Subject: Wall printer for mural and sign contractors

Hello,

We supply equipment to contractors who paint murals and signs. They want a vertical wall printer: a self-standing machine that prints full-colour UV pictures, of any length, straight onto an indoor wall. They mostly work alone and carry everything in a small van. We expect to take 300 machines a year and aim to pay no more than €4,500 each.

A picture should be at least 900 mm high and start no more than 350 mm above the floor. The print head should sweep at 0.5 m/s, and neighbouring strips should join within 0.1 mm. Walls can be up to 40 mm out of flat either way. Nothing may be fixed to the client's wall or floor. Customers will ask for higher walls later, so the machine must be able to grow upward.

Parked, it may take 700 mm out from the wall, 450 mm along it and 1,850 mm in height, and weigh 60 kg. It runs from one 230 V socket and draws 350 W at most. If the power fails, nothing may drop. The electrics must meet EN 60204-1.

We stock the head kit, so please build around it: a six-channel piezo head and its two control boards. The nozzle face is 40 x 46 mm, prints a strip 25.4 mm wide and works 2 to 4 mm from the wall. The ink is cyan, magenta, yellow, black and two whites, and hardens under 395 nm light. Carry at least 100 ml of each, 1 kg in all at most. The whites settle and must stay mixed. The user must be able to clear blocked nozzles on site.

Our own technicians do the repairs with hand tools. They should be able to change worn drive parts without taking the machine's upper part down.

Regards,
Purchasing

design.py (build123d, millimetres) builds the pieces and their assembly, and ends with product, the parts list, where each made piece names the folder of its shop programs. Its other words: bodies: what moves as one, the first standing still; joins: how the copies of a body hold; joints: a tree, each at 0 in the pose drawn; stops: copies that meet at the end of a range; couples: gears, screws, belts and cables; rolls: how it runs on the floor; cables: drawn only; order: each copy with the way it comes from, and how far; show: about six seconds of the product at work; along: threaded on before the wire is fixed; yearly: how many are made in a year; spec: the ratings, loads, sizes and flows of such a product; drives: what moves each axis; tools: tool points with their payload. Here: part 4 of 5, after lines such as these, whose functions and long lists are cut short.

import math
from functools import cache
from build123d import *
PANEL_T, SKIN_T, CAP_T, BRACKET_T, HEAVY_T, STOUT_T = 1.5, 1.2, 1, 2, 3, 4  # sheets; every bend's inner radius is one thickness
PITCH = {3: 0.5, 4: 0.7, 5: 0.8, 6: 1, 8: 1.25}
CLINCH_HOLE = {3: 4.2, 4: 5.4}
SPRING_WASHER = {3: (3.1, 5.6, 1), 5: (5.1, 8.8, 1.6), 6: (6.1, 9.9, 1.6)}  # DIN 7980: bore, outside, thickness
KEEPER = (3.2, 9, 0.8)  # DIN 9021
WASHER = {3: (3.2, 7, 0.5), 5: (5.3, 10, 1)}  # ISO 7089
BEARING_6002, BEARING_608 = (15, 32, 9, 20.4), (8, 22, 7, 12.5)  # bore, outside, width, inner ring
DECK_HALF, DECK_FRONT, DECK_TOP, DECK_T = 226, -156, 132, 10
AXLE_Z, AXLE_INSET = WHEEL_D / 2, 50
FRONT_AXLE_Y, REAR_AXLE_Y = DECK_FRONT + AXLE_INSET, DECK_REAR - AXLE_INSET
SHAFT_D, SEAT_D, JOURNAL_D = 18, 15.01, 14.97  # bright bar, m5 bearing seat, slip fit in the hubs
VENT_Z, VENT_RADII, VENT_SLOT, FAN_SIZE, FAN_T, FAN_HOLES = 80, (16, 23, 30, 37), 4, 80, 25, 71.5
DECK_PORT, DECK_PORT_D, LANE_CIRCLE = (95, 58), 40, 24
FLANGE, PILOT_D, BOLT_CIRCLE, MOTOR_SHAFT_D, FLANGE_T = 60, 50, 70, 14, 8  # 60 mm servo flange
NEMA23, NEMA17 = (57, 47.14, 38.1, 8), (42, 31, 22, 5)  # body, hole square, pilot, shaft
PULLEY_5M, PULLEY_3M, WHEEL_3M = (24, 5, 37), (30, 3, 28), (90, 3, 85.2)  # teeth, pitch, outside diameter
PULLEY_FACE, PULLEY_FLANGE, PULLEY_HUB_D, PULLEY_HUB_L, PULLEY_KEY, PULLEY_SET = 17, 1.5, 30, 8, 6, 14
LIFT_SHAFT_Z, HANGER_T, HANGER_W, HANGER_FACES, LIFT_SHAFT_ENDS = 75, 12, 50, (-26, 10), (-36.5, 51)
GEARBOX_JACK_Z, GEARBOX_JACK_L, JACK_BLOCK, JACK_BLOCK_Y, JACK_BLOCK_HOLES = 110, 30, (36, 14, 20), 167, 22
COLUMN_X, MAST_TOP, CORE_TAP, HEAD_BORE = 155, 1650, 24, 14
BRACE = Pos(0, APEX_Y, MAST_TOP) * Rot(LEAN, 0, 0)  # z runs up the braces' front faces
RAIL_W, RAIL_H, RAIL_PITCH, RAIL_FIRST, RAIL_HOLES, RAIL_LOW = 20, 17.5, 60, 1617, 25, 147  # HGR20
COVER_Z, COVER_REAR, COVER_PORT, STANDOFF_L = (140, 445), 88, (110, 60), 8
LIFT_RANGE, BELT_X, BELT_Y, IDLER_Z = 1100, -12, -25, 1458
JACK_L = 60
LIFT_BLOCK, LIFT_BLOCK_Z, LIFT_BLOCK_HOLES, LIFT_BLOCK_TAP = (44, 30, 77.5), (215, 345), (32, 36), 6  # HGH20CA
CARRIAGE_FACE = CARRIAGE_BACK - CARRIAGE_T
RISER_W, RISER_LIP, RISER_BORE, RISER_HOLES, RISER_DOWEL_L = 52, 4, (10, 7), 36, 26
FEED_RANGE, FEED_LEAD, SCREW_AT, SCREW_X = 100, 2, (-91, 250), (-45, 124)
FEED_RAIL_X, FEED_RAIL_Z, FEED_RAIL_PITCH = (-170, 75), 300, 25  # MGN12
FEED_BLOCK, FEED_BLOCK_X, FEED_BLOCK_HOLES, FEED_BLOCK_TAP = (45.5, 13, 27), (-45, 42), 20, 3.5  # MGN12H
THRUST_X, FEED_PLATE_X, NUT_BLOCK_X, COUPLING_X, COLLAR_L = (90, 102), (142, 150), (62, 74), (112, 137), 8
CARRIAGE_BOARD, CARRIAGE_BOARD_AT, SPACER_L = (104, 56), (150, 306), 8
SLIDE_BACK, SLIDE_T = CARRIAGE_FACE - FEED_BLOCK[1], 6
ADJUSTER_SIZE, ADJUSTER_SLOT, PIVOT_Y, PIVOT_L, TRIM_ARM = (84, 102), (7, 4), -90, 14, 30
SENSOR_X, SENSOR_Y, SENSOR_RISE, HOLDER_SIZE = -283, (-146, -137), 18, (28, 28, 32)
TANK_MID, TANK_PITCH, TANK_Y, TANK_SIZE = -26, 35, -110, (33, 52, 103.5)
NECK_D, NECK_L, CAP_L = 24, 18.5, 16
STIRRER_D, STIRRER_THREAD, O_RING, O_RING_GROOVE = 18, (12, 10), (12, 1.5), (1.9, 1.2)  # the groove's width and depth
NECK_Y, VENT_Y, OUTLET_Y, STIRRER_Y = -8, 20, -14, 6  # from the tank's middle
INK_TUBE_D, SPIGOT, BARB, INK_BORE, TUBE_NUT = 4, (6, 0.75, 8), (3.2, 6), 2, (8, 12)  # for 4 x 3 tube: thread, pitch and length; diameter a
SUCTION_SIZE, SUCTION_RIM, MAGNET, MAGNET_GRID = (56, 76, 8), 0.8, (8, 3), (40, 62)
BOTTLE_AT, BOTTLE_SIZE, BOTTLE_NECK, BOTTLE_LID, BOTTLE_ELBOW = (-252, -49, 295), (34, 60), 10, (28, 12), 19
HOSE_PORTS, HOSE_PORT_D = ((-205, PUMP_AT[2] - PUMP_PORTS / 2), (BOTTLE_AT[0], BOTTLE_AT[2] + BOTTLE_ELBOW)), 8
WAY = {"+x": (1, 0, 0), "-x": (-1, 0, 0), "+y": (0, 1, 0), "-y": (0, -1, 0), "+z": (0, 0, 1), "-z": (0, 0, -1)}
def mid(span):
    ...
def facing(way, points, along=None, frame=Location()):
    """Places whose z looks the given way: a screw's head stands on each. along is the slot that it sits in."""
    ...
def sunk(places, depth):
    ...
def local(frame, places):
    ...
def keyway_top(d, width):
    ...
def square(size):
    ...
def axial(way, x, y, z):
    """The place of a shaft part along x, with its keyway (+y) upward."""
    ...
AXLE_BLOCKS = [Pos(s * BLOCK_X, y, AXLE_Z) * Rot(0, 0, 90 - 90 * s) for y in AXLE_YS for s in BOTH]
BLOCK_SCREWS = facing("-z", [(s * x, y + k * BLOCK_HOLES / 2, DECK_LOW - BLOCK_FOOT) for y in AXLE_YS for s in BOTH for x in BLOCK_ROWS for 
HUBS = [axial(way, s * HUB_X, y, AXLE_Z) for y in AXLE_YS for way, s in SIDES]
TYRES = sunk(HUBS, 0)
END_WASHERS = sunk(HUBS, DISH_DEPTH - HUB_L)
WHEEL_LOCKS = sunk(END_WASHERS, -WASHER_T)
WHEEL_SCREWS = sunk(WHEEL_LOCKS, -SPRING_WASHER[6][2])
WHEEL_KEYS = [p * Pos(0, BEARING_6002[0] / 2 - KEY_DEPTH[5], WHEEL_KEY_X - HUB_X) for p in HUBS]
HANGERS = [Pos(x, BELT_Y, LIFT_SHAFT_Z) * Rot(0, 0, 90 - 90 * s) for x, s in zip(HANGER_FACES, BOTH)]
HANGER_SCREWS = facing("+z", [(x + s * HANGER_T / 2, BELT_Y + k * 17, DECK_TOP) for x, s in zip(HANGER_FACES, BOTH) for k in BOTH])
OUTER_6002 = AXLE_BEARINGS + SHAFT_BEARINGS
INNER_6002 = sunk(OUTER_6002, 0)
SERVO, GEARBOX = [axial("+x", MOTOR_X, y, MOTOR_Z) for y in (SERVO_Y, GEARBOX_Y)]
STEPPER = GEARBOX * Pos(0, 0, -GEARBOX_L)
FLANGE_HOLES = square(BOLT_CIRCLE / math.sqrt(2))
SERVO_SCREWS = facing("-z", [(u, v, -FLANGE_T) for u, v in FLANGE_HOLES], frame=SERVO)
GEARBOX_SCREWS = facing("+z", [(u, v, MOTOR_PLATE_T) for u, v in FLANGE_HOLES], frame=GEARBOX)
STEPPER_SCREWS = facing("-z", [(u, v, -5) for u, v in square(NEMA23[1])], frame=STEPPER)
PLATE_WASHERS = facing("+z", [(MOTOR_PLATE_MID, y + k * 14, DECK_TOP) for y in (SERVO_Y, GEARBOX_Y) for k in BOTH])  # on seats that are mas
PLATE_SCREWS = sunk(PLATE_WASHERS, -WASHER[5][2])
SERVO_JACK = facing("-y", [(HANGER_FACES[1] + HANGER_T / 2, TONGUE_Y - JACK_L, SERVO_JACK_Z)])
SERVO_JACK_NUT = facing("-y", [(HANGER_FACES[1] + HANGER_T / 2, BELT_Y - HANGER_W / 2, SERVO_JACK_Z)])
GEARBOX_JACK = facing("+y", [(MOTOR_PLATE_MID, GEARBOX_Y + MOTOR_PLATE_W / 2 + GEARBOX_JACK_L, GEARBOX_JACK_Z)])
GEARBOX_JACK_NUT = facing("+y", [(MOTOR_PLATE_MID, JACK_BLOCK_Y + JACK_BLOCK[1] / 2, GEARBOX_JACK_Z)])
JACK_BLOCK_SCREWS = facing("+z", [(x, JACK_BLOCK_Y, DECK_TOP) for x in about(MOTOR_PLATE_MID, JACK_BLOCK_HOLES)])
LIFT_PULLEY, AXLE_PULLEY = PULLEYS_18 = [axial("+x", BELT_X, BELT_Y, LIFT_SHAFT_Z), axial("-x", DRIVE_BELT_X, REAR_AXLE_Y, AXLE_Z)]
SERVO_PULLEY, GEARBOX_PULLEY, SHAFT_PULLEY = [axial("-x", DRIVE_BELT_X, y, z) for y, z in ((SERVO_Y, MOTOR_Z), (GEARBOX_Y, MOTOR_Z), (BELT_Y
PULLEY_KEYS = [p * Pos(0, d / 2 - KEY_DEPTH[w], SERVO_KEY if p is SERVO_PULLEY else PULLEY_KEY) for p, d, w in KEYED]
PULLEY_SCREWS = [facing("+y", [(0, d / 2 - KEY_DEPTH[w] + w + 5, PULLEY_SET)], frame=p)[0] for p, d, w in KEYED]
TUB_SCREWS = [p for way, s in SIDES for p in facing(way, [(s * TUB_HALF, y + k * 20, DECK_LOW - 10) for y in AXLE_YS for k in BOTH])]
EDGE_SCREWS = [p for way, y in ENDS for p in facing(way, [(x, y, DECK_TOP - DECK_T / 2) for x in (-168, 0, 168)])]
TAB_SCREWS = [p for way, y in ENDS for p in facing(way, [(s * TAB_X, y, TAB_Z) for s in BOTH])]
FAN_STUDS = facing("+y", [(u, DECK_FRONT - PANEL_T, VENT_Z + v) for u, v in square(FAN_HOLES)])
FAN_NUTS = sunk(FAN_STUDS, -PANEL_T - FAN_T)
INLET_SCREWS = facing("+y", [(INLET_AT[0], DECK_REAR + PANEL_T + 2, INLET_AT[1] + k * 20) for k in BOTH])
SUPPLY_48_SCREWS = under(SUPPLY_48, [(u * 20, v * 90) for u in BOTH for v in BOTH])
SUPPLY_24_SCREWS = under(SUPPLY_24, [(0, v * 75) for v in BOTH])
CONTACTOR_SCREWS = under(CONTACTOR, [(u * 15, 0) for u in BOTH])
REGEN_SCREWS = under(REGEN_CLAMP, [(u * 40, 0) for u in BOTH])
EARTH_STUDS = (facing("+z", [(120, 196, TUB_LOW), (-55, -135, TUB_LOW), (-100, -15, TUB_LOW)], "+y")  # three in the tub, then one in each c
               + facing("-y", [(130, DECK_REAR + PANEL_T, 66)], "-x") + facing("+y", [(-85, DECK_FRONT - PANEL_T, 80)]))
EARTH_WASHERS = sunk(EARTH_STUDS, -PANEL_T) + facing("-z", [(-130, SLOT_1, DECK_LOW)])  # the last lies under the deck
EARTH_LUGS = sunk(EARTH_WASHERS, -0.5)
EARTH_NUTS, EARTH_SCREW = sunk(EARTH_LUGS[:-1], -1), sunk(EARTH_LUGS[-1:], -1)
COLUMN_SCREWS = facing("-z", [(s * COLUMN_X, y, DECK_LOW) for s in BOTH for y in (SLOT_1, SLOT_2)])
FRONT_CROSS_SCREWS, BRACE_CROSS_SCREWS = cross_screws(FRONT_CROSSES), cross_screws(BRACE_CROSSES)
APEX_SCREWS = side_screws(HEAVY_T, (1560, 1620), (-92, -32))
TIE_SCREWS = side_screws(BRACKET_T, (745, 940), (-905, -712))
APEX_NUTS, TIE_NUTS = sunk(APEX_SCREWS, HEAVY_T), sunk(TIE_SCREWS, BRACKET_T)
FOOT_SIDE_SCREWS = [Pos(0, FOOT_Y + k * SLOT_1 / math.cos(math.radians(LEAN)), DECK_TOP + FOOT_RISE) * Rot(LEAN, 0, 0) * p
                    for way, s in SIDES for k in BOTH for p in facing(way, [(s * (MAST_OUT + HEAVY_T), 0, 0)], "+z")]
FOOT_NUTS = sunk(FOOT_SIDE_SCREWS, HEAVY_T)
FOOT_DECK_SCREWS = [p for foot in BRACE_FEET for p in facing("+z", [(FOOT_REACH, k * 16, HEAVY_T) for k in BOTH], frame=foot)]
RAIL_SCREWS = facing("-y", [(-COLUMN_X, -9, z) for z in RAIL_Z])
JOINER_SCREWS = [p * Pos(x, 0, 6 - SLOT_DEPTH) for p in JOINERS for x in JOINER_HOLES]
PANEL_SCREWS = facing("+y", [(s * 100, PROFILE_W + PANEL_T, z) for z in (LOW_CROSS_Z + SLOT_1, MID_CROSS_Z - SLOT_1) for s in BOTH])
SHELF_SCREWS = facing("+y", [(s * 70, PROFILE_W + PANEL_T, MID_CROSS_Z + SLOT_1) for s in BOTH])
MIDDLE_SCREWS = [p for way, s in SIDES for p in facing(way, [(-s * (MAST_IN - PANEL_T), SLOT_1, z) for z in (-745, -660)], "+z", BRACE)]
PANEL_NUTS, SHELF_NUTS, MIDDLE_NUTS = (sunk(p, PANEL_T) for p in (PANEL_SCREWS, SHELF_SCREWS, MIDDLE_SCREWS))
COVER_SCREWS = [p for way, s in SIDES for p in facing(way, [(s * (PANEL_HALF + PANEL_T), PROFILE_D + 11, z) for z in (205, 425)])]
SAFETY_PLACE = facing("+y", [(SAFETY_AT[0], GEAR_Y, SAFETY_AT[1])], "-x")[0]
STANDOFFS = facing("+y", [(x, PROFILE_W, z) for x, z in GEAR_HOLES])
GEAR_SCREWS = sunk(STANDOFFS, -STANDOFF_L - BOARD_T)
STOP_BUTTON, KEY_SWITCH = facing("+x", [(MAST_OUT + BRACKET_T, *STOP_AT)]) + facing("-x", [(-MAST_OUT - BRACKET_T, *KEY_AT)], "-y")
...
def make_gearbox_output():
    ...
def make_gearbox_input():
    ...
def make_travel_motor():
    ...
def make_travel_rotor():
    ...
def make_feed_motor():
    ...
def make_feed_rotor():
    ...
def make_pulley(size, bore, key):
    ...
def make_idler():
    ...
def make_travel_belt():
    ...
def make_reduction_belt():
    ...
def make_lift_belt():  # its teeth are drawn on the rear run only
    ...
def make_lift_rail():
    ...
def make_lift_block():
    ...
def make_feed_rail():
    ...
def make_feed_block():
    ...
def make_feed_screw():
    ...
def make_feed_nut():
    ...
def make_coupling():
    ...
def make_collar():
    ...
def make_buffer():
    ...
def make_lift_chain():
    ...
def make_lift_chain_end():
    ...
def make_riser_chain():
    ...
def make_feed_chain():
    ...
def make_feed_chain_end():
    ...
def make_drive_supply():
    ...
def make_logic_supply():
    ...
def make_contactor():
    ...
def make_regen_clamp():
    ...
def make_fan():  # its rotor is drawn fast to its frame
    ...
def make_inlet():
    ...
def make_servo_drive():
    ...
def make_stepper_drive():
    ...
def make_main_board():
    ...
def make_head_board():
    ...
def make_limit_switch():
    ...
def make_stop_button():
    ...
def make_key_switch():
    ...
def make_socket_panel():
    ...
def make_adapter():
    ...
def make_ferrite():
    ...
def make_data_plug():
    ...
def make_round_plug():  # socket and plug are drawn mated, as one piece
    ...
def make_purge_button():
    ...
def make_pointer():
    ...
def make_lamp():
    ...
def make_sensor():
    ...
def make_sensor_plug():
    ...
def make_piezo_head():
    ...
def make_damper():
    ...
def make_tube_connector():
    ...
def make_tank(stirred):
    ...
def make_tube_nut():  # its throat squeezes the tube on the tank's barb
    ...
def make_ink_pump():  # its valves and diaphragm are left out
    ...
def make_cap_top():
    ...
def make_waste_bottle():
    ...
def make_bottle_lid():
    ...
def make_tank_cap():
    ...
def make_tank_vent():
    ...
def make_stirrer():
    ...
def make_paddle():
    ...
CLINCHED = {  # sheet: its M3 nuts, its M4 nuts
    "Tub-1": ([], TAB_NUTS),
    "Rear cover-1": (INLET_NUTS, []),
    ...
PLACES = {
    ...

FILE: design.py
    "Tank cap": TANK_CAPS,
    "Tank vent": TANK_VENTS,
    "Tube nut": TUBE_NUTS,
    "Magnet": MAGNETS,
    "Stirrer": STIRRERS,
    "Paddle": PADDLES,
    "O-ring": O_RINGS,
    "Small grommet": SMALL_GROMMETS,
    "Large grommet": LARGE_GROMMETS,
    "Hose grommet": HOSE_GROMMETS,
    "Cable clip": CLIPS,
    "Cap screw M3x8": PIEZO_SCREWS,
    "Cap screw M3x10": FEED_RAIL_SCREWS + SLIDE_SCREWS + ADJUSTER_SCREWS,
    "Cap screw M3x12": FEED_MOTOR_SCREWS,
    "Cap screw M3x16": NUT_SCREWS + CARRIAGE_BOARD_SCREWS,
    "Cap screw M4x12": STEPPER_SCREWS + STRIKER_SCREWS,
    "Cap screw M4x16": THRUST_SCREWS + FEED_PLATE_SCREWS + NUT_BLOCK_SCREWS,
    "Cap screw M4x20": CLAMP_SCREWS + NIP_SCREWS,
    "Cap screw M5x8": STOP_SCREWS,
    "Cap screw M5x16": SERVO_SCREWS + GEARBOX_SCREWS + RAIL_SCREWS,
    "Cap screw M5x20": PLATE_SCREWS + BLOCK_SCREWS + HANGER_SCREWS + JACK_BLOCK_SCREWS + RISER_SCREWS + CARRIAGE_SCREWS,
    "Hexagon screw M5x30": GEARBOX_JACK,
    "Hexagon screw M5x60": JACK_SCREWS + SERVO_JACK,
    "Cap screw M6x10": BRACKET_SCREWS,
    "Cap screw M6x16": WHEEL_SCREWS + BUFFER_PLATE_SCREWS,
    "Cap screw M6x25": CHEEK_SCREWS,
    "Cap screw M8x30": COLUMN_SCREWS,
    "Cap screw M8x40": FRONT_CROSS_SCREWS + BRACE_CROSS_SCREWS,
    "Button screw M3x5": LID_SCREWS,
    "Button screw M3x6": INLET_SCREWS + GEAR_SCREWS + BOX_SCREWS + FLAG_SCREWS + FLOOR_SCREWS + ROOF_SCREWS + LOW_FACE_SCREWS + HIGH_FACE_SCREWS + LAMP_SCREWS
    + HOLDER_SCREWS + SHIELD_SCREWS + BLANKING_SCREW + HOLDER_FOOT_SCREWS + HOLDER_TAB_SCREWS + PARK_SCREWS + IDLER_GUARD_SCREWS,
    "Button screw M3x8": KEEPER_SCREWS + SOCKET_SCREWS + CHAIN_END_SCREWS + LOOP_FOOT_SCREWS + LOOP_END_SCREWS + CAP_SCREWS + HOUSING_SCREWS + CONNECTOR_SCREWS + GUARD_SCREWS + PUMP_SCREWS,
    "Button screw M3x10": SWITCH_SCREWS,
    "Button screw M3x14": HEAD_BOARD_SCREWS,
    "Button screw M4x6": SUPPLY_48_SCREWS + SUPPLY_24_SCREWS + CONTACTOR_SCREWS + REGEN_SCREWS + COVER_SCREWS + TAB_SCREWS,
    "Button screw M4x8": CHAIN_TOP_SCREWS + RISER_FOOT_SCREWS + RISER_TOP_SCREWS,
    "Button screw M4x10": TUB_SCREWS + EDGE_SCREWS + EARTH_SCREW,
    "Button screw M6x10": APEX_SCREWS + TIE_SCREWS + FOOT_SIDE_SCREWS + FOOT_DECK_SCREWS + PANEL_SCREWS + SHELF_SCREWS + MIDDLE_SCREWS + CLIP_SCREWS + ADAPTER_SCREW,
    "Button screw M6x12": SWITCH_PLATE_SCREWS,
    "Countersunk screw M3x12": HEAD_PLATE_SCREWS,
    "Set screw M3x8": TRIM_SCREWS,
    "Set screw M5x5": PULLEY_SCREWS + SENSOR_SCREWS,
    "Set screw M5x6": JOINER_SCREWS,
    "Dowel 3x14": PIVOT,
    "Dowel 5x26": RISER_DOWELS,
    "Washer M3": ADJUSTER_WASHERS,
    "Washer M5": PLATE_WASHERS + STOP_WASHERS,
    "Spring washer M3": SLIDE_LOCKS,
    "Spring washer M5": RISER_LOCKS + CARRIAGE_LOCKS,
    "Spring washer M6": WHEEL_LOCKS,
    "Keeper": KEEPERS,
    "Nut M4": RISER_TOP_NUTS + EARTH_NUTS,
    "Lock nut M4": FAN_NUTS,
    "Thin nut M5": JACK_NUTS + SERVO_JACK_NUT + GEARBOX_JACK_NUT,
    "Earth stud": EARTH_STUDS,
    "Earth washer": EARTH_WASHERS,
    "Earth lug": EARTH_LUGS,
    "Nut M12": SOCKET_NUTS,
    "Nut M18": SENSOR_NUTS,
    "Nut M22": SWITCH_NUTS,
    "Slot nut": APEX_NUTS + TIE_NUTS + FOOT_NUTS + PANEL_NUTS + SHELF_NUTS + MIDDLE_NUTS + BRACKET_NUTS + LEDGE_NUTS + SWITCH_PLATE_NUTS + CLIP_NUTS + ADAPTER_NUT,
    "Clinch nut M3": [p for small, large in CLINCHED.values() for p in small],
    "Clinch nut M4": [p for small, large in CLINCHED.values() for p in large],
    "Standoff": STANDOFFS,
    "Fan stud": FAN_STUDS,
    "Board spacer": CARRIAGE_SPACERS + HEAD_SPACERS,
}

if __name__ == "__main__":
    assembly = Compound(children=[
        Location() * make_deck(),  # Deck-1
        Location() * make_tub(),  # Tub-1
        Location() * make_front_cover(),  # Front cover-1
        Location() * make_rear_cover(),  # Rear cover-1
        axial("+x", 0, FRONT_AXLE_Y, AXLE_Z) * make_front_axle(),  # Front axle-1
        axial("+x", 0, REAR_AXLE_Y, AXLE_Z) * make_drive_axle(),  # Drive axle-1
        axial("+x", 0, BELT_Y, LIFT_SHAFT_Z) * make_lift_shaft(),  # Lift shaft-1
        *[p * make_axle_block() for p in PLACES["Axle block"]],  # Axle block
        *[p * make_wheel_hub() for p in PLACES["Wheel hub"]],  # Wheel hub
        *[p * make_tyre() for p in PLACES["Tyre"]],  # Tyre
        *[p * make_end_washer() for p in PLACES["End washer"]],  # End washer
        *[p * make_shaft_hanger() for p in PLACES["Shaft hanger"]],  # Shaft hanger
        SERVO * make_servo_plate(),  # Servo plate-1
        GEARBOX * make_gearbox_plate(),  # Gearbox plate-1
        Location() * make_jack_block(),  # Jack block-1
        column_place(-1) * make_left_column(),  # Left column-1
        column_place(1) * make_right_column(),  # Right column-1
        brace_place(-1) * make_left_brace(),  # Left brace-1

        brace_place(1) * make_right_brace(),  # Right brace-1
        *[p * make_cross_member() for p in PLACES["Cross member"]],  # Cross member
        *[p * make_apex_plate() for p in PLACES["Apex plate"]],  # Apex plate
        Location() * make_left_tie_plate(),  # Left tie plate-1
        Location() * make_right_tie_plate(),  # Right tie plate-1
        *[p * make_brace_foot() for p in PLACES["Brace foot"]],  # Brace foot
        Location() * make_rail_nut_strip(),  # Rail nut strip-1
        *[p * make_joining_strip() for p in PLACES["Joining strip"]],  # Joining strip
        Location() * make_lower_panel(),  # Lower panel-1
        Location() * make_drive_cover(),  # Drive cover-1
        Location() * make_shelf(),  # Shelf-1
        BRACE * make_middle_plate(),  # Middle plate-1
        Location() * make_chain_bracket(),  # Chain bracket-1
        Location() * make_riser_bracket(),  # Riser bracket-1
        *[p * make_switch_plate() for p in PLACES["Switch plate"]],  # Switch plate
        *[p * make_idler_cheek() for p in PLACES["Idler cheek"]],  # Idler cheek
        Location() * make_nip_guard(),  # Nip guard-1
        Location() * make_idler_guard(),  # Idler guard-1
        Location() * make_buffer_plate(),  # Buffer plate-1
        IDLER * make_idler_axle(),  # Idler axle-1
        *[p * make_idler_spacer() for p in PLACES["Idler spacer"]],  # Idler spacer
        Location() * make_riser(),  # Riser-1
        Location() * make_carriage_plate(),  # Carriage plate-1
        Location() * make_clamp_pad(),  # Clamp pad-1
        *[p * make_belt_clamp() for p in PLACES["Belt clamp"]],  # Belt clamp
        Location() * make_striker(),  # Striker-1
        Location() * make_feed_box(),  # Feed box-1
        Location() * make_thrust_block(),  # Thrust block-1
        Location() * make_feed_motor_plate(),  # Feed motor plate-1
        Location() * make_coupling_guard(),  # Coupling guard-1
        Location() * make_nut_block(),  # Nut block-1
        Location() * make_home_flag(),  # Home flag-1
        SAFETY_PLACE * make_safety_board(),  # Safety board-1
        CARRIAGE_BOARD_PLACE * make_carriage_board(),  # Carriage board-1
        Location() * make_slide_plate(),  # Slide plate-1
        Location() * make_head_plate(),  # Head plate-1
        Location() * make_adjusting_plate(),  # Adjusting plate-1
        Location() * make_damper_housing(),  # Damper housing-1
        SUCTION_CAP * make_suction_cap(),  # Suction cap-1
        Location() * make_purge_bracket(),  # Purge bracket-1
        Location() * make_head_floor(),  # Head floor-1
        Location() * make_head_roof(),  # Head roof-1
        Location() * make_head_cover(),  # Head cover-1
        Location() * make_nose_cap(),  # Nose cap-1
        Location() * make_drip_shield(),  # Drip shield-1
        *[p * make_sensor_holder() for p in PLACES["Sensor holder"]],  # Sensor holder
        Location() * make_tank_holder(),  # Tank holder-1
        Location() * make_tank_lid(),  # Tank lid-1
        SERVO * make_lift_motor(),  # Lift motor-1
        SERVO * make_lift_rotor(),  # Lift rotor-1
        GEARBOX * make_gearbox(),  # Gearbox-1
        GEARBOX * make_gearbox_output(),  # Gearbox output-1
        GEARBOX * make_gearbox_input(),  # Gearbox input-1
        STEPPER * make_travel_motor(),  # Travel motor-1
        STEPPER * make_travel_rotor(),  # Travel rotor-1
        FEED_MOTOR * make_feed_motor(),  # Feed motor-1
        FEED_MOTOR * make_feed_rotor(),  # Feed rotor-1
        *[p * make_pulley(PULLEY_5M, SHAFT_D, 6) for p in PLACES["Shaft pulley"]],  # Shaft pulley
        GEARBOX_PULLEY * make_pulley(PULLEY_5M, MOTOR_SHAFT_D, 5),  # Gearbox pulley-1
        SERVO_PULLEY * make_pulley(PULLEY_3M, MOTOR_SHAFT_D, 5),  # Servo pulley-1
        SHAFT_PULLEY * make_pulley(WHEEL_3M, BEARING_6002[0], 5),  # Large pulley-1
        IDLER * make_idler(),  # Idler-1
        Location() * make_travel_belt(),  # Travel belt-1
        Location() * make_reduction_belt(),  # Reduction belt-1
        Location() * make_lift_belt(),  # Lift belt-1
        *[p * make_ring(BEARING_6002[3] + 0.1, *BEARING_6002[1:3]) for p in PLACES["Outer ring 6002"]],  # Outer ring 6002
        *[p * make_ring(BEARING_6002[0], BEARING_6002[3], BEARING_6002[2]) for p in PLACES["Inner ring 6002"]],  # Inner ring 6002
        *[p * make_ring(BEARING_608[3] + 0.1, *BEARING_608[1:3]) for p in PLACES["Outer ring 608"]],  # Outer ring 608
        *[p * make_ring(BEARING_608[0], BEARING_608[3], BEARING_608[2]) for p in PLACES["Inner ring 608"]],  # Inner ring 608
        *[p * make_key(5) for p in PLACES["Key 5x5"]],  # Key 5x5
        *[p * make_key(6) for p in PLACES["Key 6x6"]],  # Key 6x6
        Location() * make_lift_rail(),  # Lift rail-1
        *[p * make_lift_block() for p in PLACES["Lift block"]],  # Lift block
        Location() * make_feed_rail(),  # Feed rail-1
        *[p * make_feed_block() for p in PLACES["Feed block"]],  # Feed block
        on_screw(SCREW_X[0]) * make_feed_screw(),  # Feed screw-1
        on_screw(NUT_BLOCK_X[1]) * make_feed_nut(),  # Feed nut-1
        on_screw(COUPLING_X[0]) * make_coupling(),  # Coupling-1
        *[p * make_collar() for p in PLACES["Collar"]],  # Collar
        *[p * make_buffer() for p in PLACES["Buffer"]],  # Buffer
        Location() * make_lift_chain(),  # Lift chain-1
        Location() * make_lift_chain_end(),  # Lift chain end-1
        Location() * make_riser_chain(),  # Riser chain-1
        Location() * make_feed_chain(),  # Feed chain-1
        Location() * make_feed_chain_end(),  # Feed chain end-1
        Location() * make_drive_supply(),  # Drive supply-1
        Location() * make_logic_supply(),  # Logic supply-1
        Location() * make_contactor(),  # Contactor-1
        Location() * make_regen_clamp(),  # Regen clamp-1
        facing("+y", [(0, DECK_FRONT, VENT_Z)])[0] * make_fan(),  # Fan-1
        Location() * make_inlet(),  # Inlet-1
        *[p * make_stud(4, 12) for p in PLACES["Earth stud"]],  # Earth stud
        *[p * make_ring(4.3, 8, 0.5) for p in PLACES["Earth washer"]],  # Earth washer
        *[p * make_earth_lug() for p in PLACES["Earth lug"]],  # Earth lug
        Location() * make_servo_drive(),  # Servo drive-1
        Location() * make_stepper_drive(),  # Stepper drive-1
        Location() * make_main_board(),  # Main board-1
        Location() * make_head_board(),  # Head board-1
        *[p * make_limit_switch() for p in PLACES["Limit switch"]],  # Limit switch
        STOP_BUTTON * make_stop_button(),  # Stop button-1
        KEY_SWITCH * make_key_switch(),  # Key switch-1
        Location() * make_socket_panel(),  # Socket panel-1
        ADAPTER * make_adapter(),  # Adapter-1
        FERRITE * make_ferrite(),  # Ferrite-1
        DATA_PLUG * make_data_plug(),  # Data plug-1
        *[p * make_round_plug() for p in PLACES["Round plug"]],  # Round plug
        PURGE_BUTTON * make_purge_button(),  # Purge button-1
        POINTER * make_pointer(),  # Pointer-1
        *[p * make_lamp() for p in PLACES["Lamp"]],  # Lamp
        *[p * make_sensor() for p in PLACES["Wall sensor"]],  # Wall sensor
        *[p * make_sensor_plug() for p in PLACES["Sensor plug"]],  # Sensor plug
        Location() * make_piezo_head(),  # Piezo head-1
        *[p * make_damper() for p in PLACES["Damper"]],  # Damper
        Location() * make_tube_connector(),  # Tube connector-1
        *[p * make_tank(False) for p in PLACES["Colour tank"]],  # Colour tank
        *[p * make_tank(True) for p in PLACES["White tank"]],  # White tank
        *[p * make_tank_cap() for p in PLACES["Tank cap"]],  # Tank cap
        *[p * make_tank_vent() for p in PLACES["Tank vent"]],  # Tank vent
        *[p * make_tube_nut() for p in PLACES["Tube nut"]],  # Tube nut
        PUMP * make_ink_pump(),  # Ink pump-1
        SUCTION_CAP * make_cap_top(),  # Cap top-1
        *[p * make_pin(*MAGNET, 0.2) for p in PLACES["Magnet"]],  # Magnet
        Pos(BOTTLE_AT) * make_waste_bottle(),  # Waste bottle-1
        Pos(BOTTLE_AT) * make_bottle_lid(),  # Bottle lid-1
        *[p * make_stirrer() for p in PLACES["Stirrer"]],  # Stirrer
        *[p * make_paddle() for p in PLACES["Paddle"]],  # Paddle
        *[p * make_grommet(SMALL_PORT, SKIN_T) for p in PLACES["Small grommet"]],  # Small grommet
        Pos(*DECK_PORT, DECK_TOP) * make_deck_grommet(),  # Deck grommet-1
        *[p * make_grommet(LARGE_PORT, PANEL_T) for p in PLACES["Large grommet"]],  # Large grommet
        *[p * make_grommet(HOSE_PORT_D, SLIDE_T) for p in PLACES["Hose grommet"]],  # Hose grommet
        *[p * make_o_ring() for p in PLACES["O-ring"]],  # O-ring
        *[p * make_cable_clip() for p in PLACES["Cable clip"]],  # Cable clip
        *[p * make_cap_screw(3, 8) for p in PLACES["Cap screw M3x8"]],  # Cap screw M3x8
        *[p * make_cap_screw(3, 10) for p in PLACES["Cap screw M3x10"]],  # Cap screw M3x10
        *[p * make_cap_screw(3, 12) for p in PLACES["Cap screw M3x12"]],  # Cap screw M3x12
        *[p * make_cap_screw(3, 16) for p in PLACES["Cap screw M3x16"]],  # Cap screw M3x16
        *[p * make_cap_screw(4, 12) for p in PLACES["Cap screw M4x12"]],  # Cap screw M4x12
        *[p * make_cap_screw(4, 16) for p in PLACES["Cap screw M4x16"]],  # Cap screw M4x16
        *[p * make_cap_screw(4, 20) for p in PLACES["Cap screw M4x20"]],  # Cap screw M4x20
        *[p * make_cap_screw(5, 8) for p in PLACES["Cap screw M5x8"]],  # Cap screw M5x8
        *[p * make_cap_screw(5, 16) for p in PLACES["Cap screw M5x16"]],  # Cap screw M5x16
        *[p * make_cap_screw(5, 20) for p in PLACES["Cap screw M5x20"]],  # Cap screw M5x20
        *[p * make_jack_screw(GEARBOX_JACK_L) for p in PLACES["Hexagon screw M5x30"]],  # Hexagon screw M5x30
        *[p * make_jack_screw(JACK_L) for p in PLACES["Hexagon screw M5x60"]],  # Hexagon screw M5x60
        *[p * make_cap_screw(6, 10) for p in PLACES["Cap screw M6x10"]],  # Cap screw M6x10
        *[p * make_cap_screw(6, 16) for p in PLACES["Cap screw M6x16"]],  # Cap screw M6x16
        *[p * make_cap_screw(6, 25) for p in PLACES["Cap screw M6x25"]],  # Cap screw M6x25
        *[p * make_cap_screw(8, 30) for p in PLACES["Cap screw M8x30"]],  # Cap screw M8x30
        *[p * make_cap_screw(8, 40) for p in PLACES["Cap screw M8x40"]],  # Cap screw M8x40
        *[p * make_button_screw(3, 5) for p in PLACES["Button screw M3x5"]],  # Button screw M3x5
        *[p * make_button_screw(3, 6) for p in PLACES["Button screw M3x6"]],  # Button screw M3x6
        *[p * make_button_screw(3, 8) for p in PLACES["Button screw M3x8"]],  # Button screw M3x8
        *[p * make_button_screw(3, 10) for p in PLACES["Button screw M3x10"]],  # Button screw M3x10
        *[p * make_button_screw(3, 14) for p in PLACES["Button screw M3x14"]],  # Button screw M3x14
        *[p * make_button_screw(4, 6) for p in PLACES["Button screw M4x6"]],  # Button screw M4x6
        *[p * make_button_screw(4, 8) for p in PLACES["Button screw M4x8"]],  # Button screw M4x8
        *[p * make_button_screw(4, 10) for p in PLACES["Button screw M4x10"]],  # Button screw M4x10
        *[p * make_button_screw(6, 10) for p in PLACES["Button screw M6x10"]],  # Button screw M6x10
        *[p * make_button_screw(6, 12) for p in PLACES["Button screw M6x12"]],  # Button screw M6x12
        *[p * make_countersunk_screw(3, 12) for p in PLACES["Countersunk screw M3x12"]],  # Countersunk screw M3x12
        *[p * make_set_screw(3, 8) for p in PLACES["Set screw M3x8"]],  # Set screw M3x8
        *[p * make_set_screw(5, 5) for p in PLACES["Set screw M5x5"]],  # Set screw M5x5
        *[p * make_set_screw(5, 6) for p in PLACES["Set screw M5x6"]],  # Set screw M5x6
        *[p * make_pin(3, PIVOT_L, 0.3) for p in PLACES["Dowel 3x14"]],  # Dowel 3x14
        *[p * make_pin(5, RISER_DOWEL_L, 0.5) for p in PLACES["Dowel 5x26"]],  # Dowel 5x26
        *[p * make_ring(*WASHER[3]) for p in PLACES["Washer M3"]],  # Washer M3
        *[p * make_ring(*WASHER[5]) for p in PLACES["Washer M5"]],  # Washer M5
        *[p * make_ring(*SPRING_WASHER[3]) for p in PLACES["Spring washer M3"]],  # Spring washer M3
        *[p * make_ring(*SPRING_WASHER[5]) for p in PLACES["Spring washer M5"]],  # Spring washer M5
        *[p * make_ring(*SPRING_WASHER[6]) for p in PLACES["Spring washer M6"]],  # Spring washer M6
        *[p * make_ring(*KEEPER) for p in PLACES["Keeper"]],  # Keeper
        *[p * make_nut(4, 7, 3.2) for p in PLACES["Nut M4"]],  # Nut M4
        *[p * make_lock_nut() for p in PLACES["Lock nut M4"]],  # Lock nut M4
        *[p * make_nut(5, 8, 2.5) for p in PLACES["Thin nut M5"]],  # Thin nut M5
        *[p * make_nut(12, 14, 2.5) for p in PLACES["Nut M12"]],  # Nut M12
        *[p * make_nut(18, 24, 4) for p in PLACES["Nut M18"]],  # Nut M18
        *[p * make_nut(22, 27, 4) for p in PLACES["Nut M22"]],  # Nut M22
        *[p * make_slot_nut() for p in PLACES["Slot nut"]],  # Slot nut
        *[p * make_clinch_nut(3) for p in PLACES["Clinch nut M3"]],  # Clinch nut M3
        *[p * make_clinch_nut(4) for p in PLACES["Clinch nut M4"]],  # Clinch nut M4
        *[p * make_ring(3, CLINCH_HOLE[3], STANDOFF_L) for p in PLACES["Standoff"]],  # Standoff
        *[p * make_stud(4, 35) for p in PLACES["Fan stud"]],  # Fan stud
        *[p * make_ring(3.2, 6, SPACER_L) for p in PLACES["Board spacer"]],  # Board spacer
    ])

# ---------------------------------------------------------------- product

NAMES = {id(p): f"{name}-{k}" for name, places in PLACES.items() for k, p in enumerate(places, 1)}


def at(*patterns):
    """The names of the copies that stand at these places."""
    return [NAMES[id(p)] for pattern in patterns for p in pattern]


def one(*names):
    return [f"{name}-1" for name in names]


def made(name, material, finish, **more):
    return {name: {"folder": name.lower().replace(" ", "_"), "material": material, "finish": finish, **more}}


def bought(name, what, finish, material, grams, threads=(), **more):
    return {name: {"bought": what, "finish": finish, "material": material, "grams": grams, **({"threads": list(threads)} if threads else {}), **more}}


def threads(places, d, depth, start=0, pitch=None, male=False):
    return [{"male": male, "d": d, "pitch": pitch or PITCH[d], "from": list(a.position), "to": list(b.position)} for a, b in zip(sunk(places, start), sunk(places, start + depth))]


def own_thread(d, z, pitch=None, male=False, at=(0, 0)):
    return [{"male": male, "d": d, "pitch": pitch or PITCH[d], "from": [*at, z[0]], "to": [*at, z[1]]}]


def set_screw_thread(bore, key):
    return threads(facing("+y", [(0, PULLEY_HUB_D / 2, PULLEY_SET)]), 5, PULLEY_HUB_D / 2 - keyway_top(bore, key))


ALUMINIUM, PROFILE, SHEET, STEEL, STAINLESS = "aluminium 6061-T6", "aluminium 6063-T6", "steel DC01", "mild steel S235", "stainless steel 304"
BLACK, SLATE, ANODISED, ZINC, BLACK_PLASTIC, GREY = "#121314 paint", "#262d33 paint", "#121314 anodised", "zinc steel", "#1b1d20 plastic", "#4a5058 plastic"
SERVO_NAME = "servo motor 48 V 400 W, 60 mm flange, 1.27 N m, with 17-bit encoder and 24 V spring-applied brake"
STEPPER_NAME = "closed-loop stepper motor NEMA 23, 48 V 4 A, 1.2 N m, with 1000-line encoder"
GEARBOX_NAME = "planetary gearbox 10:1, 60 mm flange, clamp input for NEMA 23"
FEED_MOTOR_NAME = "stepper motor NEMA 17, 24 V 1.2 A, 0.4 N m"
SCREW_NAME = "lead screw Tr8x2 with flanged brass nut"
LIFT_CHAIN_NAME, FEED_CHAIN_NAME = "drag chain 15 x 28, R38, with end brackets", "drag chain 11 x 14, R18, with end brackets"
STIRRER_NAME = "ink stirrer: gear motor 24 V 1 W 100 rpm with lip seal and paddle"
TANK_THREADS = (own_thread(NECK_D, (TANK_SIZE[2] + 2, TANK_SIZE[2] + NECK_L), 3, True, (0, NECK_Y)) + own_thread(5, (TANK_SIZE[2] - 5, TANK_SIZE[2]), at=(0, VENT_Y))
                + own_thread(SPIGOT[0], (0, -SPIGOT[2]), SPIGOT[1], True, (0, OUTLET_Y)))
STANDARDS = {"Cap screw": "ISO4762", "Button screw": "ISO7380", "Countersunk screw": "ISO10642", "Set screw": "ISO4026", "Hexagon screw": "ISO4017"}

PIECES = {}
for group, material, finish in (
    (("Deck", "Sensor holder"), ALUMINIUM, SLATE),
    (("Tub", "Front cover", "Rear cover", "Feed box", "Head floor", "Head roof", "Head cover", "Drip shield", "Tank holder", "Tank lid"), SHEET, SLATE),
    (("Shelf", "Middle plate", "Left tie plate", "Right tie plate", "Chain bracket", "Riser bracket", "Idler guard"), SHEET, BLACK),
    (("Lower panel", "Drive cover"), "aluminium 5052-H32", BLACK),
    (("Apex plate", "Brace foot", "Switch plate"), STEEL, BLACK),
    (("Rail nut strip", "Joining strip", "Striker", "End washer"), STEEL, ZINC),
    (("Home flag", "Purge bracket"), SHEET, ZINC),
    (("Left column", "Right column", "Left brace", "Right brace", "Cross member"), PROFILE, ANODISED),
    (("Idler cheek", "Nip guard", "Buffer plate", "Riser", "Carriage plate", "Clamp pad", "Belt clamp", "Wheel hub", "Slide plate"), ALUMINIUM, ANODISED),
    (("Axle block", "Shaft hanger", "Servo plate", "Gearbox plate", "Jack block", "Idler spacer", "Thrust block", "Feed motor plate", "Nut block", "Head plate"), ALUMINIUM, "aluminium"),
    (("Front axle", "Drive axle", "Lift shaft", "Idler axle"), "steel C45", "blackened steel"),
    (("Adjusting plate",), STAINLESS, "stainless steel"),
    (("Nose cap",), "stainless steel 430", "stainless steel"),
    (("Tyre",), "TPU", "#34383a plastic"),
    (("Damper housing", "Coupling guard", "Suction cap"), "PA12", BLACK_PLASTIC),
    (("Safety board", "Carriage board"), "FR4", "#1c6b35 plastic"),
):
    for piece in group:
        PIECES |= made(piece, material, finish)
PIECES["Sensor holder"]["threads"] = threads(local(HOLDERS[0], SENSORS[:1]), 18, HOLDER_SIZE[0], pitch=1)
for piece in PLACES:
    kind, _, size = piece.rpartition(" ")
    if kind in STANDARDS:
        PIECES[piece] = {"bought": f"{STANDARDS[kind]} {size}", "finish": "stainless steel"}
PIECES |= {name: {"bought": standard} for name, standard in (
    ("Outer ring 6002", "BEARING 6002"), ("Inner ring 6002", "BEARING 6002"), ("Outer ring 608", "BEARING 608"), ("Inner ring 608", "BEARING 608"),
    ("Dowel 3x14", "ISO2338 3x14"), ("Dowel 5x26", "ISO2338 5x26"), ("Magnet", "MAGNET 8x3"),
    ("Washer M3", "ISO7089 M3"), ("Washer M5", "ISO7089 M5"), ("Nut M4", "ISO4032 M4"), ("Lock nut M4", "ISO10511 M4"), ("Thin nut M5", "ISO4035 M5"),
    ("Clinch nut M3", "CLINCH M3"), ("Clinch nut M4", "CLINCH M4"), ("Standoff", "STANDOFF M3x8"),
    ("Fan stud", "STUD M4x35"), ("Earth stud", "STUD M4x12"))}
PIECES["O-ring"] = {"bought": "ORING 12x1.5", "material": "rubber EPDM"}
for entry in (
    bought("Lift motor", SERVO_NAME, BLACK, "steel", 1450),
    bought("Lift rotor", SERVO_NAME, "steel", "steel", 400),
    bought("Travel motor", STEPPER_NAME, BLACK, "steel", 700),
    bought("Travel rotor", STEPPER_NAME, "steel", "steel", 200),
    bought("Gearbox", GEARBOX_NAME, "aluminium", "steel", 650, threads(local(GEARBOX, STEPPER_SCREWS), 4, 10, 5) + threads(facing("+z", FLANGE_HOLES), 5, FLANGE_T)),
    bought("Gearbox output", GEARBOX_NAME, "steel", "steel", 250),
    bought("Gearbox input", GEARBOX_NAME, "steel", "steel", 40),
    bought("Feed motor", FEED_MOTOR_NAME, BLACK, "steel", 280, threads(facing("+z", square(NEMA17[1])), 3, 5)),
    bought("Feed rotor", FEED_MOTOR_NAME, "steel", "steel", 80),
    bought("Shaft pulley", "timing pulley HTD 5M, 24 teeth, bore 18 with keyway", "aluminium", "aluminium", 50, set_screw_thread(SHAFT_D, 6)),
    bought("Gearbox pulley", "timing pulley HTD 5M, 24 teeth, bore 14 with keyway", "aluminium", "aluminium", 58, set_screw_thread(MOTOR_SHAFT_D, 5)),
    bought("Servo pulley", "timing pulley HTD 3M, 30 teeth, bore 14 with keyway", "aluminium", "aluminium", 37, set_screw_thread(MOTOR_SHAFT_D, 5)),
    bought("Large pulley", "timing pulley HTD 3M, 90 teeth, bore 15 with keyway", "aluminium", "aluminium", 295, set_screw_thread(BEARING_6002[0], 5)),
    bought("Idler", "timing idler pulley HTD 5M, 24 teeth, for two 608 bearings", "aluminium", "aluminium", 35),
    bought("Travel belt", "timing belt 225-5M-15", "black rubber", "rubber", 18),
    bought("Reduction belt", "timing belt 351-3M-15", "black rubber", "rubber", 20),
    bought("Lift belt", "timing belt HTD 5M-15, polyurethane with steel cords, 2886 long", "#d9dde0 plastic", "TPU", 190),
    bought("Key 5x5", "parallel key DIN 6885 A 5x5x20", "steel", "steel", 4),
    bought("Key 6x6", "parallel key DIN 6885 A 6x6x20", "steel", "steel", 5),
    bought("Lift rail", "linear guide rail HGR20, hardened and ground, 1503 long", "steel", "steel", 3320),
    bought("Lift block", "linear guide ball block HGH20CA with wipers", "steel", "steel", 300, threads(facing("+z", [(*p, LIFT_BLOCK[1]) for p in LIFT_BLOCK_PATTERN]), 5, LIFT_BLOCK_TAP)),
    bought("Feed rail", "linear guide rail MGN12, hardened and ground, 245 long", "steel", "steel", 160),
    bought("Feed block", "linear guide ball block MGN12H with wipers", "steel", "steel", 54, threads(facing("+z", [(*p, FEED_BLOCK[1]) for p in square(FEED_BLOCK_HOLES)]), 3, FEED_BLOCK_TAP)),
    bought("Feed screw", SCREW_NAME, "stainless steel", "stainless steel", 55),
    bought("Feed nut", SCREW_NAME, "brass", "brass", 13, threads(facing("+z", [(*p, 4) for p in square(16 / math.sqrt(2))]), 3, 4)),
    bought("Coupling", "clamp shaft coupling 5 to 8 mm, 19 x 25, with its screws", "aluminium", "aluminium", 16),
    bought("Collar", "clamp collar 8 mm with its screw", "blackened steel", "steel", 9),
    bought("Buffer", "rubber buffer 20 x 25 with M6 stud", "black rubber", "rubber", 15, own_thread(6, (0, -8), male=True)),
    bought("Lift chain", LIFT_CHAIN_NAME, "#26292b plastic", "PA6", 375),
    bought("Lift chain end", LIFT_CHAIN_NAME, "#26292b plastic", "PA6", 45),
    bought("Riser chain", "drag chain 15 x 28, with end brackets", BLACK_PLASTIC, "PA6", 200),
    bought("Feed chain", FEED_CHAIN_NAME, "#26292b plastic", "PA6", 29),
    bought("Feed chain end", FEED_CHAIN_NAME, "#26292b plastic", "PA6", 6),
    bought("Drive supply", "power supply 100-240 V to 48 V 350 W, slim case", "aluminium", "aluminium", 680, threads(SUPPLY_48_SCREWS, 4, 6, PANEL_T)),
    bought("Logic supply", "power supply 100-240 V to 24 V 200 W, slim case", "aluminium", "aluminium", 470, threads(SUPPLY_24_SCREWS, 4, 6, PANEL_T)),
    bought("Contactor", "contactor 2 pole, 60 V DC 30 A, with mirror contact, coil 24 V 2 W", "grey plastic", "PA6", 150, threads(CONTACTOR_SCREWS, 4, 6, PANEL_T)),
    bought("Regen clamp", "regeneration clamp for a 48 V bus, 52 V 60 W, with resistor", "aluminium", "aluminium", 210, threads(REGEN_SCREWS, 4, 6, PANEL_T)),
    bought("Fan", "fan 80 x 25, 24 V 2 W", "#7a1f1c plastic", "PBT", 80),
    bought("Inlet", "mains inlet IEC C14 with two-pole switch, 6.3 A fuse and filter, 250 V", BLACK_PLASTIC, "PA6", 70),
    bought("Earth washer", "toothed lock washer DIN 6798 A M4", ZINC, "steel", 0.2),
    bought("Earth lug", "ring terminal M4 for the earth wire", "brass", "brass", 1),
    bought("Servo drive", "servo drive 48 V, 10 A, 30 A peak, with brake output", BLACK, "aluminium", 450),
    bought("Stepper drive", "closed-loop stepper drive 48 V 5 A", BLACK, "aluminium", 280),
    bought("Main board", "printer main board of the head kit, 24 V 8 W, Ethernet and fibre", "#1c6b35 plastic", "FR4", 110),
    bought("Head board", "head board of the head kit, 24 V 20 W, with 42 V converter", BLACK_PLASTIC, "FR4", 100),
    bought("Limit switch", "inductive proximity switch, flat, 5 mm range on steel, 24 V", BLACK_PLASTIC, "PBT", 15),
    bought("Stop button", "emergency stop button 22 mm, latching, two positive-opening NC contacts, 24 V 5 A", "#c0281e plastic", "PA6", 45, own_thread(22, (0, -14), 1, True)),
    bought("Key switch", "key switch 22 mm, off - on - start with spring return from start, 24 V 5 A, with two keys", "chrome", "zinc", 70, own_thread(22, (0, -14), 1, True)),
    bought("Socket panel", "panel socket block, RJ45 and USB", BLACK_PLASTIC, "ABS", 60, threads(SOCKET_SCREWS, 3, 8, BRACKET_T)),
    bought("Adapter", "USB to Ethernet adapter with hub, 5 V 1 W from the laptop, with fixing tab", "grey plastic", "ABS", 55),
    bought("Ferrite", "ferrite sleeve for a 5 mm cable", GREY, "PVC", 12),
    bought("Data plug", "USB A plug, moulded on its lead", GREY, "PVC", 8),
    bought("Round plug", "circular connector GX12, keyed, socket and plug, 5 A", "chrome", "zinc", 18, own_thread(12, (0, -6), 1, True)),
    bought("Purge button", "push button 12 mm, 24 V 2 A", "chrome", "stainless steel", 8, own_thread(12, (0, -12), 1, True)),
    bought("Pointer", "red laser pointer 1 mW on a gooseneck with M4 stud", SLATE, "aluminium", 25, own_thread(4, (0, -5), male=True)),
    bought("Lamp", "UV LED lamp 395 nm, 24 V 30 W, with heat sink, fan and thermal cut-out", "#35414d paint", "aluminium", 240, threads(local(LAMPS[0], LAMP_SCREWS[:2]), 3, 6, SKIN_T)),
    bought("Wall sensor", "ultrasonic distance sensor M18, 30 to 300 mm, 24 V", BLACK_PLASTIC, "PBT", 35, own_thread(18, (-30, 22), 1, True) + own_thread(12, (24, 38), 1, True)),
    bought("Sensor plug", "sensor plug M12, keyed", "#d9731a plastic", "TPU", 12, own_thread(12, (0, 9), 1)),
    bought("Piezo head", "piezo print head, 6 channels of 180 nozzles, with thermistor", "#b59a6a plastic", "PPS", 110),
    bought("Damper", "UV ink damper, self-sealing, with tube nut", BLACK_PLASTIC, "PP", 9),
    bought("Tube connector", "six-way connector for 4 mm ink tube", BLACK_PLASTIC, "acetal", 25),
    bought("Colour tank", "UV ink tank 130 ml, opaque, with barbed outlet for 4 x 3 tube", BLACK_PLASTIC, "HDPE", 40, TANK_THREADS),
    bought("White tank", "UV ink tank 130 ml, opaque, with barbed outlet for 4 x 3 tube and stirrer port", BLACK_PLASTIC, "HDPE", 40, TANK_THREADS + own_thread(STIRRER_THREAD[0], (0, STIRRER_THREAD[1]), 1, at=(0, STIRRER_Y))),
    bought("Tank cap", "ribbed screw cap 24 mm", "#262d33 plastic", "PP", 5, own_thread(NECK_D, (0, CAP_L), 3)),
    bought("Tank vent", "tank vent with air filter, M5", BLACK_PLASTIC, "PP", 3, own_thread(5, (0, -5), male=True)),
    bought("Tube nut", "tube nut M6x0.75 for 4 x 3 ink tube", BLACK_PLASTIC, "PP", 0.4, own_thread(SPIGOT[0], (0, SPIGOT[2]), SPIGOT[1])),
    bought("Ink pump", "diaphragm pump for UV ink, 24 V 3 W, 100 ml/min, 40 kPa of suction, with suppressor diode", BLACK_PLASTIC, "PP", 110),
    bought("Cap top", "capping top for the print head, for UV ink, with barb", "black rubber", "rubber EPDM", 5),
    bought("Waste bottle", "waste ink bottle 45 ml, opaque", BLACK_PLASTIC, "HDPE", 8, own_thread(NECK_D, (0, BOTTLE_NECK), 3, True)),
    bought("Bottle lid", "vented screw cap 24 mm with barbed elbow", BLACK_PLASTIC, "PP", 3, own_thread(NECK_D, (0, BOTTLE_NECK), 3)),
    bought("Stirrer", STIRRER_NAME, "steel", "stainless steel", 22, own_thread(STIRRER_THREAD[0], (0, STIRRER_THREAD[1]), 1, True)),
    bought("Paddle", STIRRER_NAME, "stainless steel", "stainless steel", 5),
    bought("Small grommet", "rubber grommet for a 10 mm hole", "black rubber", "rubber", 0.5),
    bought("Deck grommet", "rubber grommet for eight cables and a 40 mm hole", "black rubber", "rubber", 14),
    bought("Large grommet", "split rubber grommet for a 28 mm hole", "black rubber", "rubber", 2),
    bought("Hose grommet", "rubber grommet for an 8 mm hole in a 6 mm plate", "black rubber", "rubber", 0.5),
    bought("Cable clip", "P-clip for a 6 mm cable, M6 hole", BLACK_PLASTIC, "PA6", 1),
    *(bought(f"Spring washer M{d}", f"spring lock washer DIN 7980 M{d}", "stainless steel", "stainless steel", grams) for d, grams in ((3, 0.1), (5, 0.4), (6, 0.5))),
    bought("Keeper", "large washer DIN 9021 M3", "stainless steel", "stainless steel", 0.3),
    bought("Nut M12", "panel nut M12x1", "chrome", "brass", 1, own_thread(12, (0, 2.5), 1)),
    bought("Nut M18", "sensor lock nut M18x1", BLACK_PLASTIC, "PA6", 1, own_thread(18, (0, 4), 1)),
    bought("Nut M22", "panel nut M22x1", "chrome", "brass", 8, own_thread(22, (0, 4), 1)),
    bought("Slot nut", "T-slot nut M6 for slot 8, with spring ball", ZINC, "steel", 9, own_thread(6, (-0.4, -8))),
    bought("Board spacer", "nylon spacer 3.2 x 6 x 8", "white plastic", "PA6", 0.2),
):
    PIECES |= entry


def wheel_set(k):
    """What turns with axle k: 0 front, 1 rear."""
    pair = slice(2 * k, 2 * k + 2)
    return at(INNER_6002[pair], HUBS[pair], TYRES[pair], END_WASHERS[pair], WHEEL_LOCKS[pair], WHEEL_SCREWS[pair], WHEEL_KEYS[pair])


def keyed(k):
    return at(PULLEY_KEYS[k:k + 1], PULLEY_SCREWS[k:k + 1])


def clinched(sheet):
    return at(*CLINCHED[sheet])

BODIES = {
    "base": one("Deck"),
    "front axle": one("Front axle") + wheel_set(0),
    "drive axle": one("Drive axle") + wheel_set(1) + at([AXLE_PULLEY]) + keyed(1),
    "gearbox output": one("Gearbox output", "Gearbox pulley") + keyed(3),
    "travel rotor": one("Travel rotor", "Gearbox input"),
    "lift shaft": one("Lift shaft", "Large pulley") + at([LIFT_PULLEY], INNER_6002[4:]) + keyed(0) + keyed(4),
    "lift rotor": one("Lift rotor", "Servo pulley") + keyed(2),
    "idler": one("Idler") + at(IDLER_OUTER),
    "carriage": one("Carriage plate", "Riser", "Clamp pad", "Striker", "Feed box", "Thrust block", "Feed motor plate", "Feed motor", "Coupling guard", "Feed rail", "Carriage board")
    + clinched("Feed box-1") + at(LIFT_BLOCKS, RISER_LOCKS, RISER_SCREWS, CLAMPS, CLAMP_SCREWS, STRIKER_SCREWS, BOX_SCREWS, CHAIN_END_SCREWS, LOOP_FOOT_SCREWS, [SERVICE_SOCKET], SOCKET_NUTS[:1],
                                  FEED_RAIL_SCREWS, STOP_WASHERS, STOP_SCREWS, THRUST_OUTER, KEEPERS, KEEPER_SCREWS, THRUST_SCREWS, FEED_PLATE_SCREWS, FEED_MOTOR_SCREWS, CARRIAGE_SPACERS,
                                  CARRIAGE_BOARD_SCREWS, SWITCHES[2:], SWITCH_SCREWS[4:], RISER_DOWELS, CARRIAGE_LOCKS, CARRIAGE_SCREWS, GUARD_SCREWS) + one("Lift chain end", "Feed chain"),
    "feed screw": one("Feed screw", "Coupling", "Feed rotor") + at(COLLARS, THRUST_INNER, THRUST_SPACER),
    "print unit": one("Slide plate", "Home flag", "Nut block", "Feed nut", "Head plate", "Adjusting plate", "Piezo head", "Damper housing", "Tube connector", "Head board", "Head floor", "Head roof",
                      "Head cover", "Nose cap", "Drip shield", "Purge button", "Pointer", "Tank holder", "Tank lid", "Feed chain end",
                      "Ink pump", "Purge bracket", "Suction cap", "Cap top", "Waste bottle", "Bottle lid")
    + clinched("Head floor-1") + clinched("Head roof-1") + clinched("Tank lid-1")
    + at(FEED_BLOCKS, SLIDE_LOCKS, SLIDE_SCREWS, FLAG_SCREWS, NUT_BLOCK_SCREWS, NUT_SCREWS, HEAD_SPACERS, HEAD_BOARD_SCREWS, FLOOR_SCREWS, ROOF_SCREWS, LOW_FACE_SCREWS, HIGH_FACE_SCREWS, CAP_SCREWS,
         HEAD_PLATE_SCREWS, ADJUSTER_SCREWS, PIEZO_SCREWS, DAMPERS, HOUSING_SCREWS, CONNECTOR_SCREWS, LAMPS, LAMP_SCREWS, HOLDERS, HOLDER_SCREWS, SENSORS, SENSOR_NUTS, SENSOR_PLUGS,
         [LAMP_PLUG], SOCKET_NUTS[1:], SHIELD_SCREWS, TANKS, TANK_CAPS, TANK_VENTS, STIRRERS, O_RINGS, HOLDER_FOOT_SCREWS, HOLDER_TAB_SCREWS, LID_SCREWS, LOOP_END_SCREWS, SMALL_GROMMETS,
         PIVOT, TRIM_SCREWS, ADJUSTER_WASHERS, SENSOR_SCREWS, BLANKING_SCREW, TUBE_NUTS, PUMP_SCREWS, PARK_SCREWS, MAGNETS, HOSE_GROMMETS),
    "first paddle": at(PADDLES[:1]),
    "second paddle": at(PADDLES[1:]),
}


def pairs(firsts, seconds, how):
    return [[a, b, how] for a, b in zip(firsts, seconds * len(firsts) if len(seconds) == 1 else seconds)]


AXLES = ["Front axle-1"] * 2 + ["Drive axle-1"] * 2
JOINS = [  # screws on shafts, pulleys and the carriage that have no spring washer go in with medium threadlocker
    *(join for sheet in CLINCHED for join in pairs(clinched(sheet), [sheet], "press")),
    *pairs(at(STANDOFFS), one("Lower panel"), "press"),
    *pairs(at(FAN_STUDS), one("Front cover"), "press"),
    ["Deck grommet-1", "Deck-1", "press"],
    *pairs(at(EARTH_STUDS), one("Tub", "Tub", "Tub", "Rear cover", "Front cover"), "press"),
    *pairs(at(INNER_6002), AXLES + ["Lift shaft-1"] * 2, "press"),
    *pairs(at(IDLER_OUTER), one("Idler"), "press"),
    *pairs(at(THRUST_OUTER), one("Thrust block"), "press"),
    *pairs(at(RISER_DOWELS), one("Riser"), "press"),
    *pairs(at(PIVOT), one("Head plate"), "press"),
    *pairs(at(MAGNETS) + one("Cap top"), one("Suction cap"), "glue"),
    *pairs(at(MAGNETS), one("Purge bracket"), "magnet"),
    ["Data plug-1", "Shelf-1", "rests"],
    *pairs(at(TYRES), at(HUBS), "overmould"),  # on a primed rim
    ["Gearbox input-1", "Travel rotor-1", "clamp"],
    *pairs(one("Feed screw", "Feed rotor"), one("Coupling"), "clamp"),
    *pairs(at(COLLARS), one("Feed screw"), "clamp"),
    *pairs(at(DAMPERS), one("Piezo head"), "press"),  # a rubber seal inside each damper grips its inlet
]


def hinge(name, moves, place, on="base", axis="+x"):
    return {"name": name, "type": "hinge", "on": on, "moves": moves, "at": list(place.position), "axis": WAY[axis]}


JOINTS = [
    hinge("travel", "drive axle", AXLE_PULLEY),
    hinge("front axle", "front axle", Pos(0, FRONT_AXLE_Y, AXLE_Z)),
    hinge("gearbox output", "gearbox output", GEARBOX),
    hinge("travel rotor", "travel rotor", STEPPER),
    {"name": "lift", "type": "slide", "on": "base", "moves": "carriage", "at": [-COLUMN_X, -RAIL_H / 2, mid(LIFT_BLOCK_Z)], "axis": WAY["+z"], "range": [0, LIFT_RANGE]},
    hinge("lift shaft", "lift shaft", LIFT_PULLEY),
    hinge("lift rotor", "lift rotor", SERVO),
    hinge("idler", "idler", IDLER),
    {"name": "feed", "type": "slide", "on": "carriage", "moves": "print unit", "at": [mid(FEED_BLOCK_X), CARRIAGE_FACE - 4, FEED_RAIL_Z], "axis": WAY["-x"], "range": [0, FEED_RANGE]},
    hinge("feed screw", "feed screw", THRUST_INNER[0], "carriage"),
    hinge("first stirrer", "first paddle", PADDLES[0], "print unit", "+z"),
    hinge("second stirrer", "second paddle", PADDLES[1], "print unit", "+z"),
]
COUPLES = [
    {"follows": "gearbox output", "drive": "travel", "between": [*at([AXLE_PULLEY]), "Gearbox pulley-1"][::-1], "belt": "Travel belt-1"},
    {"follows": "travel rotor", "drive": "gearbox output", "ratio": 10, "between": one("Gearbox input", "Gearbox output"), "unit": True},
    # The lift belt is open-ended, with an end in each clamp, and is drawn as a closed loop
    {"follows": "lift shaft", "drive": "lift", "ratio": -360 / (PULLEY_5M[0] * PULLEY_5M[1]), "between": at([LIFT_PULLEY], CLAMPS[:1]), "belt": "Lift belt-1"},
    {"follows": "idler", "drive": "lift shaft", "between": ["Idler-1", *at([LIFT_PULLEY])], "belt": "Lift belt-1"},
    {"follows": "lift rotor", "drive": "lift shaft", "between": one("Servo pulley", "Large pulley"), "belt": "Reduction belt-1"},
    {"follows": "feed screw", "drive": "feed", "ratio": 360 / FEED_LEAD, "between": one("Feed screw", "Feed nut"), "unit": True},
]


def put(copies, way, travel=40):
    return {"put": copies, "from": WAY[way] if isinstance(way, str) else list(way), "travel": travel}


def heading(place):
    return tuple(round(v, 4) + 0.0 for v in place.z_axis.direction)


def fit(*patterns, travel=40, back=False):
    """Steps that bring in the copies at these places along their own axes, those that look one way together."""
    ways = {}
    for place in (p for pattern in patterns for p in pattern):
        ways.setdefault(heading(place), []).append(place)
    return [put(at(places), [-v for v in way] if back else way, travel) for way, places in ways.items()]


def group(name, steps, way, travel):
    return [{"group": name, "steps": steps}, put(["@" + name], way, travel)]


def first(*copies):
    return {"put": list(copies)}


def threaded(*copies):
    return {"put": list(copies), "in_place": "threaded"}


def nutted(sheet):
    return [first(sheet), *fit(*CLINCHED[sheet], travel=4)]


def earth_points(some):
    return [*fit(EARTH_STUDS[some], back=True), *(step for pattern in (EARTH_WASHERS, EARTH_LUGS, EARTH_NUTS + EARTH_SCREW) for step in fit(pattern[some]))]


def pulley_on(k, pulley, way, travel):
    return [put(at(PULLEY_KEYS[k:k + 1]), "+z", 10), put([pulley], way, travel), put(at(PULLEY_SCREWS[k:k + 1]), "+z", 10)]


def bearings_on(pair, housings):
    return [step for outer, inner, housing in zip(OUTER_6002[pair], INNER_6002[pair], housings)
            for step in (put(at([outer, inner]), heading(outer), 70), put(at([housing]), heading(outer), 80))]


def jack(name, screw, nut):
    return group(name, [first(*at([screw])), *fit([nut], travel=70, back=True)], heading(screw), 70)


def member(name, cross, slot_nuts):
    """A cross member with the nuts slid into its slots."""
    return [{"group": name, "steps": [first(*at([cross])), put(at(*slot_nuts), "+x", 300)]}, put(["@" + name], "-y", 60)]


UP_BRACE, OFF_BRACE = heading(BRACE), heading(BRACE * Rot(-90, 0, 0))
ORDER = [
    first("Deck-1"), *earth_points(slice(5, 6)),
    # shafts and motors, under the deck
    *group("front axle", [first("Front axle-1"), *bearings_on(slice(0, 2), AXLE_BLOCKS[:2])], "-z", 120),
    *group("drive axle", [first("Drive axle-1"), *pulley_on(1, *at([AXLE_PULLEY]), "+x", 200), threaded("Travel belt-1"), *bearings_on(slice(2, 4), AXLE_BLOCKS[2:])], "-z", 120),
    *group("lift shaft", [first("Lift shaft-1"), *pulley_on(0, *at([LIFT_PULLEY]), "-x", 60), *bearings_on(slice(4, 6), HANGERS), *pulley_on(4, "Large pulley-1", "+x", 40)], "-z", 120),
    *fit(BLOCK_SCREWS, HANGER_SCREWS),
    *group("lift drive", [first("Servo plate-1"), put(one("Lift motor", "Lift rotor"), "-x", 60), *fit(SERVO_SCREWS, travel=20), *pulley_on(2, "Servo pulley-1", "+x", 40)], "-z", 120),
    *group("travel drive", [first("Gearbox plate-1"), put(one("Gearbox", "Gearbox output", "Gearbox input"), "-x", 60), *fit(GEARBOX_SCREWS),
                            put(one("Travel motor", "Travel rotor"), "-x", 40), *fit(STEPPER_SCREWS, travel=20), *pulley_on(3, "Gearbox pulley-1", "+x", 40)], "-z", 120),
    threaded("Reduction belt-1"),  # slipped over its slack pulleys
    put(one("Jack block"), "+y", 60), *fit(JACK_BLOCK_SCREWS), *jack("servo jack", *SERVO_JACK, *SERVO_JACK_NUT), *jack("gearbox jack", *GEARBOX_JACK, *GEARBOX_JACK_NUT),
    *fit(PLATE_WASHERS), *fit(PLATE_SCREWS), *fit(BUFFERS[:1]), put(one("Deck grommet"), "+z", 20),
